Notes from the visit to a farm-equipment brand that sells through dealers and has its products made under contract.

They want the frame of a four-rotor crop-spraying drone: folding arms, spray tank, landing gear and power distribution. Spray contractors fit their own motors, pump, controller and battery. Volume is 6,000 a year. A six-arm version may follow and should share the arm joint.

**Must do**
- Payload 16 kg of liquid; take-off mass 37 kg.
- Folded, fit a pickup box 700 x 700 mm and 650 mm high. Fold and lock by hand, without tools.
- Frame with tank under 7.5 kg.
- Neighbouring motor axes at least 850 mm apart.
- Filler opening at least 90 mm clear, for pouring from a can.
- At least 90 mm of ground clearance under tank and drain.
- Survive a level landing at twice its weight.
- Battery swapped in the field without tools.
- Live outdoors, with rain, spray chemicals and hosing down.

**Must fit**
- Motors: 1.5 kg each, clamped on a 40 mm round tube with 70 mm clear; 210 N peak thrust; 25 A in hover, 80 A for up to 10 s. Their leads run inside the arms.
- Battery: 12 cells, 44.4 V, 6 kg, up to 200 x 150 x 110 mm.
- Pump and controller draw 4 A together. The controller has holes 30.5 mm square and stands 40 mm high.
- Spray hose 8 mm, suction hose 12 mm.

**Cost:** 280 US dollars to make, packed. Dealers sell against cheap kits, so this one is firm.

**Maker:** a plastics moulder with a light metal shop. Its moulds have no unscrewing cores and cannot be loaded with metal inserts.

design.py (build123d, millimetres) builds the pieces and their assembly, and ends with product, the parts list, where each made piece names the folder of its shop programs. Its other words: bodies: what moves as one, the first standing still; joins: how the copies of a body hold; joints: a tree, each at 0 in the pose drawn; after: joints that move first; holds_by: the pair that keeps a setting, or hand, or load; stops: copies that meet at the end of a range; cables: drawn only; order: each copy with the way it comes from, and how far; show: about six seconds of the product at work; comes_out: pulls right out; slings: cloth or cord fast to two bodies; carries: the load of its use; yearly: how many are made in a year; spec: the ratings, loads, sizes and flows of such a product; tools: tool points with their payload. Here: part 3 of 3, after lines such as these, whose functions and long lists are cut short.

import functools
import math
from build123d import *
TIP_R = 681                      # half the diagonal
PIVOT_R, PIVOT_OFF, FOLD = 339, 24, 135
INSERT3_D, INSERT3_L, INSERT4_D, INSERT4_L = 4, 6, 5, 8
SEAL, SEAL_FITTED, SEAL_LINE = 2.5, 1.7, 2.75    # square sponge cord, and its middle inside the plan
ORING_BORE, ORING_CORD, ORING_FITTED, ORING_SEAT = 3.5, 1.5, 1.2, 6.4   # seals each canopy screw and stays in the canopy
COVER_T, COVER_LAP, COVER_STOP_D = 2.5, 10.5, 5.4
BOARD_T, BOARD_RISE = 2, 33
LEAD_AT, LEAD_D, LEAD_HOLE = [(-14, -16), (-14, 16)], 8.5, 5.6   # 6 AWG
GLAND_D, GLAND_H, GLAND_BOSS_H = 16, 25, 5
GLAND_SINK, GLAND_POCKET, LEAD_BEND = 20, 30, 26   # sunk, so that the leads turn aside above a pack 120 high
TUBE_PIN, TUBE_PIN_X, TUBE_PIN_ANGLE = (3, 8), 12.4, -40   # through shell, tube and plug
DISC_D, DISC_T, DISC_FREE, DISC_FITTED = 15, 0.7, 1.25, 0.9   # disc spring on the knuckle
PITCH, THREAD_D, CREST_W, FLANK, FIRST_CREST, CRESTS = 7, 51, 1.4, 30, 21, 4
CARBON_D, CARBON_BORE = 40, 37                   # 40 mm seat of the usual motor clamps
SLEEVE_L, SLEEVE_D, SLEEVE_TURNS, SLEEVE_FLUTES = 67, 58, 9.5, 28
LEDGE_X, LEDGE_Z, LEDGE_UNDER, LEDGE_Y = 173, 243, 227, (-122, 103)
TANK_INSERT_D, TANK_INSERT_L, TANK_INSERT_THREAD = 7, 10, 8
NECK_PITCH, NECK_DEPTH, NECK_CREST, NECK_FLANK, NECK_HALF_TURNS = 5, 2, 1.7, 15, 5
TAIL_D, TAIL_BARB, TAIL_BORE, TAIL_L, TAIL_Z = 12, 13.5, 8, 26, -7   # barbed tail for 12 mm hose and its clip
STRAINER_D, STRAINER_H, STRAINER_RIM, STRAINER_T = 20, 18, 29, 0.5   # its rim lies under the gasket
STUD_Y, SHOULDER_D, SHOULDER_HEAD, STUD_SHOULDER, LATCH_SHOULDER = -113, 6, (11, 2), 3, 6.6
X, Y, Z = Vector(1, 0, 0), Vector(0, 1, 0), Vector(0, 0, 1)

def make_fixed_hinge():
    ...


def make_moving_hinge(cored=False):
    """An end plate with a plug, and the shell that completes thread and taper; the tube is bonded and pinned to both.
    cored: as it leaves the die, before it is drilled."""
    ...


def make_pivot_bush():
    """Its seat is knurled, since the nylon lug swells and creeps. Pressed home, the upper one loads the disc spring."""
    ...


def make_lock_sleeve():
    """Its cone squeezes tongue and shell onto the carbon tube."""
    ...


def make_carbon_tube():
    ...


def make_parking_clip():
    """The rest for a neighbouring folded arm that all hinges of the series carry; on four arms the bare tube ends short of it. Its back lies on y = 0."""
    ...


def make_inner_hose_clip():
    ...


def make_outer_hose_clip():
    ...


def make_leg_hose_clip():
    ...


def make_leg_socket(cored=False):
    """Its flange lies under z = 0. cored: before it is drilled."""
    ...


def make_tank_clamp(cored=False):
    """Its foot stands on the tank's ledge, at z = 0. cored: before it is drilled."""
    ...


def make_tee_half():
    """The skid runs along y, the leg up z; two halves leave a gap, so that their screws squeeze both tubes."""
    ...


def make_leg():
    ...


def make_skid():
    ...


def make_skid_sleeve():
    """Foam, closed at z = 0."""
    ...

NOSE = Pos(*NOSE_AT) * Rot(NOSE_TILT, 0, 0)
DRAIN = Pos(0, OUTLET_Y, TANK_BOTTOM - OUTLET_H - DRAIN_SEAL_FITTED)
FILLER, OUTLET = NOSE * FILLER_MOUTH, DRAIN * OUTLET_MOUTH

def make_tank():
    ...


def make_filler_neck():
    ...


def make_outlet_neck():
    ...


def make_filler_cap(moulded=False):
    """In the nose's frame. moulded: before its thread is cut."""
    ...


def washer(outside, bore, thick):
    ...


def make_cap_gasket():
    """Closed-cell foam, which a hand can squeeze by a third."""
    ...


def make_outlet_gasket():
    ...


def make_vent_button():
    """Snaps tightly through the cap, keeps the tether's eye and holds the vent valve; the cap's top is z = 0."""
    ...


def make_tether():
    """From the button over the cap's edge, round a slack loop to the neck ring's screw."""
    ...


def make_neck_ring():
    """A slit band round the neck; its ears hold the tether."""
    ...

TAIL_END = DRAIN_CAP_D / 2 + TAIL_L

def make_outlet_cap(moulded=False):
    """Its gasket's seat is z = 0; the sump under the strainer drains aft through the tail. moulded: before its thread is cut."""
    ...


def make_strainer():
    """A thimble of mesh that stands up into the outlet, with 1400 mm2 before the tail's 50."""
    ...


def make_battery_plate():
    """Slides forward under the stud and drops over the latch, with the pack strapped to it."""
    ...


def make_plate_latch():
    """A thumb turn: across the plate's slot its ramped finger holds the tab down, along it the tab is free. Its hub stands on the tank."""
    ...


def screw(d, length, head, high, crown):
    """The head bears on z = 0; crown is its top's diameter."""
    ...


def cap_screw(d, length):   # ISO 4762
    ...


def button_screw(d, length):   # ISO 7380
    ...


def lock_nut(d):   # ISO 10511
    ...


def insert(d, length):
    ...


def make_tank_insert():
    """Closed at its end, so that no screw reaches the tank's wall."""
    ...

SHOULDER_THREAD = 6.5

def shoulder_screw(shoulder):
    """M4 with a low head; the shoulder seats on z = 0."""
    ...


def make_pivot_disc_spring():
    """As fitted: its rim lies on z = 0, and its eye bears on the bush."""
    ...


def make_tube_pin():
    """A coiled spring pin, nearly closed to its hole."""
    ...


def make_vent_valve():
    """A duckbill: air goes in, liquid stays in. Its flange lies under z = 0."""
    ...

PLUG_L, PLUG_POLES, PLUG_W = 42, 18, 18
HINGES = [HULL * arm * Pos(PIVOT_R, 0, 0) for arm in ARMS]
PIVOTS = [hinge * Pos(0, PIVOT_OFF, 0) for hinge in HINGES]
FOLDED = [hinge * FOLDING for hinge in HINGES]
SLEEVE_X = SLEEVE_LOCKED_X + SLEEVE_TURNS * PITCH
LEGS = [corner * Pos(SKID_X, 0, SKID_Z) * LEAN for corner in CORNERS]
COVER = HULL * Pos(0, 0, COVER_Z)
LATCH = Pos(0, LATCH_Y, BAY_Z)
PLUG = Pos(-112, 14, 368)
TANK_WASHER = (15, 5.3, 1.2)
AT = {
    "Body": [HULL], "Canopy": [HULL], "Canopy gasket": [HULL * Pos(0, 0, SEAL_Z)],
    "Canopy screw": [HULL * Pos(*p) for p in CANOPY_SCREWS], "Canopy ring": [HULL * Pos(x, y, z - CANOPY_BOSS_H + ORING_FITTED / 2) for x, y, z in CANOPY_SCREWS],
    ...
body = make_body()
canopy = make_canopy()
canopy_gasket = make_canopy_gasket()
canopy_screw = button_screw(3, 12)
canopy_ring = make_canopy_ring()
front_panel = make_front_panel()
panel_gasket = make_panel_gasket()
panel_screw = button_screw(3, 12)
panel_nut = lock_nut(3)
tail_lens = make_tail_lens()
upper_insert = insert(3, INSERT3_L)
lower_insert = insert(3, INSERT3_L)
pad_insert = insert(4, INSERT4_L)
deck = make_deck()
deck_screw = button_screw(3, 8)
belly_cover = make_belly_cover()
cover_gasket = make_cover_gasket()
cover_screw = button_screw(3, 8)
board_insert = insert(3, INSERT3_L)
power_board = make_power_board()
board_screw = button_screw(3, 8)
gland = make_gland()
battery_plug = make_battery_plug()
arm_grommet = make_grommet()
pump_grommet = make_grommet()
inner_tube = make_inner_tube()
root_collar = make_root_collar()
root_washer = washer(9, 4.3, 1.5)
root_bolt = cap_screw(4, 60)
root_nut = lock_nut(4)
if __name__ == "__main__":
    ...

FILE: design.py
    fixed_hinge = make_fixed_hinge()
    hinge_screw = button_screw(3, 10)
    parking_clip = make_parking_clip()
    clip_insert = insert(3, INSERT3_L)
    clip_screw = button_screw(3, 10)
    pivot_bush = make_pivot_bush()
    pivot_screw = cap_screw(5, 65)
    pivot_nut = lock_nut(5)
    pivot_disc_spring = make_pivot_disc_spring()
    tube_pin = make_tube_pin()
    moving_hinge = make_moving_hinge()
    carbon_tube = make_carbon_tube()
    lock_sleeve = make_lock_sleeve()
    inner_hose_clip = make_inner_hose_clip()
    outer_hose_clip = make_outer_hose_clip()
    leg_hose_clip = make_leg_hose_clip()
    band_screw = screw(2.9, 13, 5.5, 2.4, 3.6)
    leg_socket = make_leg_socket()
    socket_screw = button_screw(4, 12)
    leg = make_leg()
    tank_clamp = make_tank_clamp()
    pinch_screw = cap_screw(3, 16)
    pinch_nut = lock_nut(3)
    leg_screw = cap_screw(3, 30)
    leg_nut = lock_nut(3)
    tee_half = make_tee_half()
    tee_screw = cap_screw(3, 16)
    tee_nut = lock_nut(3)
    skid_screw = cap_screw(3, 30)
    skid_nut = lock_nut(3)
    skid = make_skid()
    skid_sleeve = make_skid_sleeve()
    tank = make_tank()
    tank_insert = make_tank_insert()
    filler_neck = make_filler_neck()
    outlet_neck = make_outlet_neck()
    tank_nut = lock_nut(5)
    tank_washer = washer(*TANK_WASHER)
    tank_screw = button_screw(5, 20)
    filler_cap = make_filler_cap()
    cap_gasket = make_cap_gasket()
    tether = make_tether()
    neck_ring = make_neck_ring()
    vent_button = make_vent_button()
    vent_valve = make_vent_valve()
    ring_screw = cap_screw(3, 16)
    ring_nut = lock_nut(3)
    outlet_cap = make_outlet_cap()
    outlet_gasket = make_outlet_gasket()
    strainer = make_strainer()
    battery_plate = make_battery_plate()
    plate_screw = shoulder_screw(STUD_SHOULDER)
    plate_latch = make_plate_latch()
    latch_wave_washer = washer(11, 6.4, 0.5)
    latch_screw = shoulder_screw(LATCH_SHOULDER)
    assembly = Compound(children=[
        *[place * body for place in AT["Body"]],  # Body
        *[place * canopy for place in AT["Canopy"]],  # Canopy
        *[place * canopy_gasket for place in AT["Canopy gasket"]],  # Canopy gasket
        *[place * canopy_screw for place in AT["Canopy screw"]],  # Canopy screw
        *[place * canopy_ring for place in AT["Canopy ring"]],  # Canopy ring
        *[place * front_panel for place in AT["Front panel"]],  # Front panel
        *[place * panel_gasket for place in AT["Panel gasket"]],  # Panel gasket
        *[place * panel_screw for place in AT["Panel screw"]],  # Panel screw
        *[place * panel_nut for place in AT["Panel nut"]],  # Panel nut
        *[place * tail_lens for place in AT["Tail lens"]],  # Tail lens
        *[place * upper_insert for place in AT["Upper insert"]],  # Upper insert
        *[place * lower_insert for place in AT["Lower insert"]],  # Lower insert
        *[place * pad_insert for place in AT["Pad insert"]],  # Pad insert
        *[place * deck for place in AT["Deck"]],  # Deck
        *[place * deck_screw for place in AT["Deck screw"]],  # Deck screw
        *[place * belly_cover for place in AT["Belly cover"]],  # Belly cover
        *[place * cover_gasket for place in AT["Cover gasket"]],  # Cover gasket
        *[place * cover_screw for place in AT["Cover screw"]],  # Cover screw
        *[place * board_insert for place in AT["Board insert"]],  # Board insert
        *[place * power_board for place in AT["Power board"]],  # Power board
        *[place * board_screw for place in AT["Board screw"]],  # Board screw
        *[place * gland for place in AT["Gland"]],  # Gland
        *[place * battery_plug for place in AT["Battery plug"]],  # Battery plug
        *[place * arm_grommet for place in AT["Arm grommet"]],  # Arm grommet
        *[place * pump_grommet for place in AT["Pump grommet"]],  # Pump grommet
        *[place * inner_tube for place in AT["Inner tube"]],  # Inner tube
        *[place * root_collar for place in AT["Root collar"]],  # Root collar
        *[place * root_washer for place in AT["Root washer"]],  # Root washer
        *[place * root_bolt for place in AT["Root bolt"]],  # Root bolt
        *[place * root_nut for place in AT["Root nut"]],  # Root nut
        *[place * fixed_hinge for place in AT["Fixed hinge"]],  # Fixed hinge
        *[place * hinge_screw for place in AT["Hinge screw"]],  # Hinge screw
        *[place * parking_clip for place in AT["Parking clip"]],  # Parking clip
        *[place * clip_insert for place in AT["Clip insert"]],  # Clip insert
        *[place * clip_screw for place in AT["Clip screw"]],  # Clip screw
        *[place * pivot_bush for place in AT["Pivot bush"]],  # Pivot bush
        *[place * pivot_screw for place in AT["Pivot screw"]],  # Pivot screw
        *[place * pivot_nut for place in AT["Pivot nut"]],  # Pivot nut
        *[place * pivot_disc_spring for place in AT["Pivot disc spring"]],  # Pivot disc spring
        *[place * tube_pin for place in AT["Tube pin"]],  # Tube pin
        *[place * moving_hinge for place in AT["Moving hinge"]],  # Moving hinge
        *[place * carbon_tube for place in AT["Carbon tube"]],  # Carbon tube
        *[place * lock_sleeve for place in AT["Lock sleeve"]],  # Lock sleeve
        *[place * inner_hose_clip for place in AT["Inner hose clip"]],  # Inner hose clip
        *[place * outer_hose_clip for place in AT["Outer hose clip"]],  # Outer hose clip
        *[place * leg_hose_clip for place in AT["Leg hose clip"]],  # Leg hose clip
        *[place * band_screw for place in AT["Band screw"]],  # Band screw
        *[place * leg_socket for place in AT["Leg socket"]],  # Leg socket
        *[place * socket_screw for place in AT["Socket screw"]],  # Socket screw
        *[place * leg for place in AT["Leg"]],  # Leg
        *[place * tank_clamp for place in AT["Tank clamp"]],  # Tank clamp
        *[place * pinch_screw for place in AT["Pinch screw"]],  # Pinch screw
        *[place * pinch_nut for place in AT["Pinch nut"]],  # Pinch nut
        *[place * leg_screw for place in AT["Leg screw"]],  # Leg screw
        *[place * leg_nut for place in AT["Leg nut"]],  # Leg nut
        *[place * tee_half for place in AT["Tee half"]],  # Tee half
        *[place * tee_screw for place in AT["Tee screw"]],  # Tee screw
        *[place * tee_nut for place in AT["Tee nut"]],  # Tee nut
        *[place * skid_screw for place in AT["Skid screw"]],  # Skid screw
        *[place * skid_nut for place in AT["Skid nut"]],  # Skid nut
        *[place * skid for place in AT["Skid"]],  # Skid
        *[place * skid_sleeve for place in AT["Skid sleeve"]],  # Skid sleeve
        *[place * tank for place in AT["Tank"]],  # Tank
        *[place * tank_insert for place in AT["Tank insert"]],  # Tank insert
        *[place * filler_neck for place in AT["Filler neck"]],  # Filler neck
        *[place * outlet_neck for place in AT["Outlet neck"]],  # Outlet neck
        *[place * tank_nut for place in AT["Tank nut"]],  # Tank nut
        *[place * tank_washer for place in AT["Tank washer"]],  # Tank washer
        *[place * tank_screw for place in AT["Tank screw"]],  # Tank screw
        *[place * filler_cap for place in AT["Filler cap"]],  # Filler cap
        *[place * cap_gasket for place in AT["Cap gasket"]],  # Cap gasket
        *[place * tether for place in AT["Tether"]],  # Tether
        *[place * neck_ring for place in AT["Neck ring"]],  # Neck ring
        *[place * vent_button for place in AT["Vent button"]],  # Vent button
        *[place * vent_valve for place in AT["Vent valve"]],  # Vent valve
        *[place * ring_screw for place in AT["Ring screw"]],  # Ring screw
        *[place * ring_nut for place in AT["Ring nut"]],  # Ring nut
        *[place * outlet_cap for place in AT["Outlet cap"]],  # Outlet cap
        *[place * outlet_gasket for place in AT["Outlet gasket"]],  # Outlet gasket
        *[place * strainer for place in AT["Strainer"]],  # Strainer
        *[place * battery_plate for place in AT["Battery plate"]],  # Battery plate
        *[place * plate_screw for place in AT["Plate screw"]],  # Plate screw
        *[place * plate_latch for place in AT["Plate latch"]],  # Plate latch
        *[place * latch_wave_washer for place in AT["Latch wave washer"]],  # Latch wave washer
        *[place * latch_screw for place in AT["Latch screw"]],  # Latch screw
    ])


# ---------------------------------------------------------------- product
def copies(name, *which):
    return [f"{name}-{k + 1}" for k in (which or range(len(AT[name])))]


def share(name, k, parts=4):
    """The copies that belong to the k-th arm or leg."""
    each = len(AT[name]) // parts
    return copies(name, *range(k * each, (k + 1) * each))


def numbers(vector):
    return [round(v, 4) + 0 for v in vector]


def point(place, *local):
    return numbers((place * Pos(*local)).position)


def heading(place, way):
    return numbers((place * Pos(*way)).position - place.position)


def put(names, way=None, travel=20):
    return {"put": names} if way is None else {"put": names, "from": numbers(way), "travel": travel}


def along(name, which=None, way=Z, travel=20):
    """Steps that bring each copy in along its own axis, those of one direction together."""
    ways = {}
    for k in range(len(AT[name])) if which is None else which:
        ways.setdefault(tuple(heading(AT[name][k], way)), []).append(f"{name}-{k + 1}")
    return [put(names, direction, travel) for direction, names in ways.items()]


def group(name, steps, way, travel, **more):
    return [{"group": name, "steps": steps}, {**put([f"@{name}"], way, travel), **more}]


def made(name, material, finish, **more):
    return {name: {"folder": name.lower().replace(" ", "_"), "material": material, "finish": finish, **more}}


def cap_steps(name, steps, mouth):
    return group(name, steps, heading(mouth, Z), 30, lead=NECK_PITCH, at=point(mouth, 0, 0, 0))


def cap_joint(name, body, mouth, gasket, neck):
    return {"name": name, "type": "screw", "on": "frame", "moves": body, "at": point(mouth, 0, 0, 0), "axis": heading(mouth, Z), "pitch": NECK_PITCH, "range": [0, 1080],
            "comes_out": True, "holds_by": [gasket, neck]}


def arm_steps(k):
    out, pair = heading(HINGES[k], X), (2 * k, 2 * k + 1)
    inner = [put(share("Fixed hinge", k)), *along("Clip insert", pair), *along("Inner tube", [k], -X, 70),
             *along("Hinge screw", range(8 * k, 8 * k + 8)), *along("Parking clip", [k], -Y), *along("Clip screw", pair),
             *along("Inner hose clip", [k], -X, 170), *along("Band screw", [k]), *along("Root collar", [k], -X, 120)]
    outer = [put(share("Moving hinge", k)), *along("Carbon tube", [k], X, 70), *along("Tube pin", [k]),
             *along("Lock sleeve", [k], X, 275), *along("Outer hose clip", [k], X, 195), *along("Band screw", [4 + k])]
    return [*group(f"inner arm {k + 1}", inner, out, 110), *group(f"outer arm {k + 1}", outer, heading(HINGES[k], (X + Y).normalized()), 40)]


def skid_steps(k):
    legs = (2 * k, 2 * k + 1)
    return [*along("Tee half", [2 * j + 1 for j in legs], X), put(copies("Skid", k), heading(LEGS[2 * k], X), 30), *along("Tee half", [2 * j for j in legs], X)]


def lead(k, colour):
    x, y = LEAD_AT[k]
    pole, gland_end = math.copysign(PLUG_POLES / 2, y), GLAND_SINK - COVER_T - GLAND_H
    return {"d": LEAD_D, "finish": colour, "through": [
        ["frame", point(COVER, x, y, BOARD_RISE), [0, 0, -1]], ["frame", point(COVER, x, y, gland_end), [0, 0, -1]],
        *[["frame", point(COVER, x - run, y, gland_end - LEAD_BEND), [-1, 0, 0]] for run in (LEAD_BEND, 65)], ["frame", point(PLUG, 0, pole, 0), [0, 0, -1]]]}


NYLON, BLACK, STEEL, BLACK_SCREW = "PA6-GF30", "#262628 plastic", "stainless steel", "black zinc flake"
FOAM = "foam"   # the gaskets are closed-cell EPDM
TANK_WHITE = "#ededee plastic"
FOUR = range(4)

product = {
    "name": "Folding agricultural spraying quadcopter frame",
    "yearly": 6000,
    "pieces": {
        **made("Body", NYLON, "#303033 plastic"), **made("Canopy", "ASA", "#f1f1f3 plastic"),
        **made("Panel gasket", FOAM, "black foam"), **made("Cover gasket", FOAM, "black foam"),
        **made("Front panel", NYLON, BLACK), **made("Tail lens", "PC", "clear"), **made("Belly cover", NYLON, BLACK),
        **made("Power board", "FR4", "black"), **made("Deck", "aluminium 5052-H32", "aluminium"),
        **made("Inner tube", "aluminium 6063-T6", "#2d2d30 anodised"), **made("Root collar", "rubber EPDM", "black rubber"),
        **made("Fixed hinge", NYLON, BLACK), **made("Moving hinge", "aluminium A380", "#262628 paint"), **made("Lock sleeve", NYLON, "#303033 plastic"),
        **made("Pivot bush", "brass C360", "brass"), **made("Parking clip", NYLON, BLACK),
        **made("Inner hose clip", "PA6", BLACK), **made("Outer hose clip", "PA6", BLACK), **made("Leg hose clip", "PA6", BLACK),
        **made("Leg socket", NYLON, BLACK), **made("Tank clamp", NYLON, BLACK), **made("Tee half", NYLON, BLACK),
        **made("Leg", "aluminium 6061-T6", "#2d2d30 anodised"), **made("Skid", "aluminium 6061-T6", "#2d2d30 anodised"), **made("Skid sleeve", "foam", "black foam"),
        **made("Tank", "HDPE", TANK_WHITE), **made("Filler neck", "HDPE", TANK_WHITE), **made("Outlet neck", "HDPE", TANK_WHITE),
        **made("Filler cap", "PP", BLACK), **made("Outlet cap", "PP", BLACK),
        **made("Cap gasket", FOAM, "black foam"), **made("Outlet gasket", "rubber EPDM", "black rubber"),
        **made("Vent button", "TPU", BLACK), **made("Tether", "TPU", "black rubber"), **made("Neck ring", "PP", BLACK),
        **made("Battery plate", "aluminium 5052-H32", "#3a3a3d paint"), **made("Plate latch", "PA6", BLACK),
        "Carbon tube": {"bought": f"roll-wrapped carbon tube {CARBON_D} x {CARBON_BORE}, cut to length and cross-drilled once bonded", "material": "carbon fibre", "finish": "#2c2c2a plastic", "grams": 95},
        "Tank insert": {"bought": f"closed-end heat-set insert M4 for polyethylene, knurl 7.8, for a hole {TANK_INSERT_D} x {TANK_INSERT_L}", "material": "stainless steel 303", "finish": STEEL, "grams": 1.8,
                        "threads": [{"male": False, "d": 4, "pitch": 0.7, "from": [0, 0, 0], "to": [0, 0, -TANK_INSERT_THREAD]}]},
        "Tube pin": {"bought": f"coiled spring pin ISO 8750 {TUBE_PIN[0]} x {TUBE_PIN[1]}, 3.2 across when free", "material": "stainless spring steel 301", "finish": STEEL, "grams": 0.3},
        "Tank washer": {"bought": "large washer ISO 7093 M5", "material": "stainless steel 316", "finish": STEEL, "grams": 1.4},
        "Root washer": {"bought": "sealing washer M4 with bonded EPDM face, 9 x 4.3, 1.5 thick as fitted", "material": "stainless steel 316", "finish": STEEL, "grams": 0.4},
        **{name: {"bought": f"low-head shoulder screw M4, shoulder {SHOULDER_D} x {shoulder}, with locking patch", "material": "stainless steel 303", "finish": STEEL, "grams": 3,
                  "threads": [{"male": True, "d": 4, "pitch": 0.7, "from": [0, 0, 0], "to": [0, 0, -SHOULDER_THREAD]}]}
           for name, shoulder in (("Plate screw", STUD_SHOULDER), ("Latch screw", LATCH_SHOULDER))},
        # it holds a folded arm with about 1.8 N m of friction
        "Pivot disc spring": {"bought": f"disc spring {DISC_D} x 5.2 x {DISC_T}, free height {DISC_FREE}, 700 N fitted", "material": "stainless spring steel 301", "finish": STEEL, "grams": 0.8},
        "Latch wave washer": {"bought": "wave spring washer 6.4 x 11, 0.2 strip, free height 1.1, 40 N fitted", "material": "stainless spring steel 301", "finish": STEEL, "grams": 0.1},
        "Canopy gasket": {"bought": f"self-adhesive closed-cell EPDM sponge cord {SEAL} square, cut to length", "material": FOAM, "finish": "black foam", "grams": 2},
        "Vent valve": {"bought": "duckbill check valve 7.5 mm, opens at 3 mbar", "material": "rubber FKM", "finish": "black rubber", "grams": 0.3},
        **{name: {"bought": "closed membrane grommet M25", "material": "rubber EPDM", "finish": "black rubber", "grams": 2.5} for name in ("Arm grommet", "Pump grommet")},
        "Canopy ring": {"bought": f"ORING {ORING_BORE}x{ORING_CORD}", "material": "rubber EPDM", "finish": "black rubber"},
        "Gland": {"bought": f"GLAND M{GLAND_D}", "finish": "black plastic"},
        "Battery plug": {"bought": "anti-spark battery plug with 10 mm poles, 60 V, 180 A, 350 A for 10 s", "material": "PA6", "finish": "#e0a010 plastic", "grams": 45},
        "Strainer": {"bought": f"stainless thimble strainer {STRAINER_D} x {STRAINER_H}, 40 mesh", "material": "stainless steel 316", "finish": STEEL, "grams": 2},
        # each screw that ends in an insert or a tube has a nylon locking patch, and the pivot screws are A4-80; the sizes' names leave that out
        **{name: {"bought": size, "finish": finish} for size, finish, names in (
            ("ISO7380 M3x10", STEEL, ["Hinge screw"]),
            ("ISO7380 M3x8", BLACK_SCREW, ["Deck screw", "Cover screw", "Board screw"]),
            ("ISO7380 M3x10", BLACK_SCREW, ["Clip screw"]), ("ISO7380 M3x12", BLACK_SCREW, ["Panel screw", "Canopy screw"]),
            ("ISO4762 M3x16", STEEL, ["Pinch screw", "Tee screw", "Ring screw"]), ("ISO4762 M3x30", STEEL, ["Skid screw", "Leg screw"]),
            ("ISO7380 M4x12", STEEL, ["Socket screw"]), ("ISO7380 M5x20", STEEL, ["Tank screw"]),
            ("ISO4762 M4x60", STEEL, ["Root bolt"]), ("ISO4762 M5x65", STEEL, ["Pivot screw"]), ("TAPPING 2.9x13", BLACK_SCREW, ["Band screw"]),
            ("ISO10511 M3", STEEL, ["Panel nut", "Pinch nut", "Leg nut", "Tee nut", "Skid nut", "Ring nut"]), ("ISO10511 M4", STEEL, ["Root nut"]), ("ISO7040 M5", STEEL, ["Pivot nut", "Tank nut"]),
            ("INSERT M3x6", "brass", ["Upper insert", "Lower insert", "Board insert", "Clip insert"]), ("INSERT M4x8", "brass", ["Pad insert"])) for name in names},
    },
    "bodies": {
        "frame": ["Body-1"],
        **{f"arm {k + 1}": [*share("Moving hinge", k), *share("Carbon tube", k), *share("Tube pin", k), *share("Outer hose clip", k), *copies("Band screw", 4 + k)] for k in FOUR},
        **{f"sleeve {k + 1}": share("Lock sleeve", k) for k in FOUR},
        "cap": ["Filler cap-1", "Cap gasket-1", "Vent button-1", "Vent valve-1"], "drain cap": ["Outlet cap-1", "Outlet gasket-1", "Strainer-1"], "latch": ["Plate latch-1"],
    },
    "joins": [
        # all inserts are knurled and melted in with a hot iron
        *[[copy, "Body-1", "press"] for name in ("Upper insert", "Lower insert", "Pad insert", "Arm grommet") for copy in copies(name)],
        *[[copy, "Canopy-1", "press"] for copy in copies("Canopy ring")], ["Canopy gasket-1", "Body-1", "glue"],
        *[[copy, "Belly cover-1", "press"] for copy in (*copies("Board insert"), "Pump grommet-1")],
        *[[copy, "Tank-1", "press"] for copy in copies("Tank insert")], ["Filler neck-1", "Tank-1", "weld"], ["Outlet neck-1", "Tank-1", "weld"],   # hot plate
        *[[copy, f"Fixed hinge-{k + 1}", "press"] for k in FOUR for name in ("Clip insert", "Pivot bush") for copy in share(name, k)],
        *[[f"{a}-{k + 1}", f"{b}-{k + 1}", how] for k in FOUR for a, b, how in (
            ("Carbon tube", "Moving hinge", "glue"), ("Tube pin", "Moving hinge", "press"), ("Root collar", "Inner tube", "press"), ("Inner hose clip", "Inner tube", "clamp"),
            ("Outer hose clip", "Carbon tube", "clamp"), ("Leg socket", "Leg", "clamp"), ("Tank clamp", "Leg", "clamp"))],
        *[[copy, f"Leg-{k + 1}", "clamp"] for k in FOUR for copy in share("Tee half", k)],
        *[[copy, f"Skid-{k + 1}", "press"] for k in (0, 1) for copy in share("Skid sleeve", k, 2)],
        ["Leg hose clip-1", "Leg-1", "clamp"], ["Leg hose clip-2", "Leg-4", "clamp"], ["Neck ring-1", "Filler neck-1", "clamp"],
        ["Tail lens-1", "Body-1", "glue"], ["Vent button-1", "Filler cap-1", "snap"], ["Vent valve-1", "Vent button-1", "press"], ["Cap gasket-1", "Filler cap-1", "press"],
        ["Outlet gasket-1", "Outlet cap-1", "press"],
    ],
    "joints": [
        *[{"name": f"fold {k + 1}", "type": "hinge", "on": "frame", "moves": f"arm {k + 1}", "at": point(PIVOTS[k], 0, 0, 0), "axis": [0, 0, 1], "range": [-FOLD, 0],
           "holds_by": [f"Pivot disc spring-{k + 1}", f"Moving hinge-{k + 1}"]} for k in FOUR],
        *[{"name": f"lock {k + 1}", "type": "screw", "on": f"arm {k + 1}", "moves": f"sleeve {k + 1}", "at": point(FOLDED[k], SLEEVE_X, 0, 0), "axis": heading(FOLDED[k], X),
           "pitch": PITCH, "range": [-360 * SLEEVE_TURNS, 0], "after": {f"fold {k + 1}": -FOLD}, "comes_out": True} for k in FOUR],
        cap_joint("filler", "cap", FILLER, "Cap gasket-1", "Filler neck-1"), cap_joint("drain", "drain cap", OUTLET, "Outlet gasket-1", "Outlet neck-1"),
        {"name": "plate latch", "type": "hinge", "on": "frame", "moves": "latch", "at": point(LATCH, 0, 0, 0), "axis": [0, 0, 1], "holds_by": ["Latch wave washer-1", "Plate latch-1"]},
    ],
    "stops": [{"joint": f"fold {k + 1}", "at": end, "between": [f"{piece}-{k + 1}", f"Fixed hinge-{k + 1}"]} for k in FOUR for end, piece in ((-FOLD, "Carbon tube"), (0, "Moving hinge"))],
    "slings": [["Tether-1", "frame", "cap"]],
    # Motors, pump and controller are not part of the kit and bring their own leads: the motors' pass the arm grommets, the pump's the grommet in the belly cover.
    # Pulling the plug isolates everything.
    # As on any multirotor the motors' path has no fuse, whose blowing would drop the aircraft; the pack, bought apart, must guard its own cells.
    "cables": [lead(0, "red rubber"), lead(1, "black rubber")],
    "order": [
        put(["Body-1"]), *along("Upper insert"), *along("Lower insert"), *along("Pad insert"),
        *along("Arm grommet", travel=15), *along("Tail lens"), *along("Panel gasket"), *along("Front panel"), *along("Panel screw"), *along("Panel nut", travel=10),
        *group("power", [put(["Belly cover-1"]), *along("Board insert"), *along("Gland", travel=35), *along("Pump grommet"), *along("Power board"), *along("Board screw"),
                         *along("Cover gasket", travel=40)], -Z, 50),
        *along("Cover screw"), *along("Root nut"),
        *[step for k in FOUR for step in arm_steps(k)],
        *[put(share("Pivot disc spring", k), heading(HINGES[k], Y)) for k in FOUR], *along("Pivot bush"), *along("Pivot screw", travel=75), *along("Pivot nut"),
        *along("Root washer"), *along("Root bolt", travel=65), *along("Deck"), *along("Deck screw"),
        # each leg is clamped in its socket before the next piece comes
        *along("Leg socket", way=-Z), *along("Socket screw"), *along("Leg", way=-Z, travel=70), *along("Pinch nut", range(8)), *along("Pinch screw", range(8)),
        *along("Leg hose clip", way=-X, travel=350), *along("Band screw", (8, 9)),
        *[step for k in FOUR for step in group(f"hanger {k + 1}", [put(copies("Tank clamp", k)), put(copies("Tank nut", k), heading(LEGS[k], Z), 40)], heading(LEGS[k], -Z), 280)],
        *along("Pinch nut", range(8, 16)), *along("Pinch screw", range(8, 16)), *along("Leg screw", travel=35), *along("Leg nut"),
        *group("tank", [
            put(["Tank-1"]), *along("Tank insert"), *along("Filler neck"), *along("Outlet neck"),
            *cap_steps("outlet", [put(["Outlet cap-1"]), *along("Strainer", travel=30), *along("Outlet gasket", travel=30)], OUTLET),
            *along("Neck ring", travel=60),
            *cap_steps("cap", [put(["Filler cap-1"]), *along("Cap gasket", way=-Z, travel=40)], FILLER),
            *along("Tether", travel=60), *group("vent", [put(["Vent button-1"]), *along("Vent valve", way=-Z)], heading(NOSE, Z), 20), *along("Ring screw"), *along("Ring nut"),
            *along("Battery plate", travel=40), *along("Plate screw"), *along("Plate latch"), *along("Latch wave washer"), *along("Latch screw")], -Z, 360),
        *along("Tank washer", travel=35), *along("Tank screw", travel=35),
        *skid_steps(0), *skid_steps(1), *along("Tee nut"), *along("Tee screw"), *along("Skid screw", travel=35), *along("Skid nut"), *along("Skid sleeve", way=-Z, travel=180),
        put(["Battery plug-1"], -X, 60), *along("Canopy gasket", travel=30), *group("lid", [put(["Canopy-1"]), *along("Canopy ring", way=-Z)], Z, 40), *along("Canopy screw"),
    ],
    "show": [
        {"move": {f"fold {k + 1}": -FOLD for k in FOUR}, "seconds": 2.5},
        {"move": {f"lock {k + 1}": -360 * SLEEVE_TURNS for k in FOUR}, "seconds": 2},
        {"move": {"filler": 1080, "plate latch": 90}, "seconds": 1}, {"move": {"filler": 0, "plate latch": 0}, "seconds": 1},
    ],
    "tools": [{"on": "Tank-1", "at": [0, 0, LEDGE_UNDER], "payload_kg": 16}],
    "carries": [{"on": ["Tank-1"], "newtons": 160}, {"on": ["Battery plate-1"], "newtons": 60}],
    "spec": {"grams": 7100, "volts": 44.4, "use": "outdoor, wet",
             "loads": [{"on": "Fixed hinge-1", "newtons": 210, "way": [0, 0, 1], "at": point(HINGES[0], TIP_R - PIVOT_R, 0, 0)},
                       # folded: a 1.5 kg motor jolted at 3 g, and a hand's push against the stop
                       {"on": "Carbon tube-2", "newtons": 45, "way": [0, 0, -1], "at": point(FOLDED[1], TIP_R - PIVOT_R, 0, 0)},
                       {"on": "Carbon tube-3", "newtons": 100, "way": heading(FOLDED[2], Y), "at": point(FOLDED[2], TIP_R - PIVOT_R, 0, 0)}],
             "flows": [{"of": "water", "bar": 0.02, "in": point(FILLER, 0, 0, -10), "out": point(DRAIN, 0, TAIL_END - 2, TAIL_Z)}]},
}
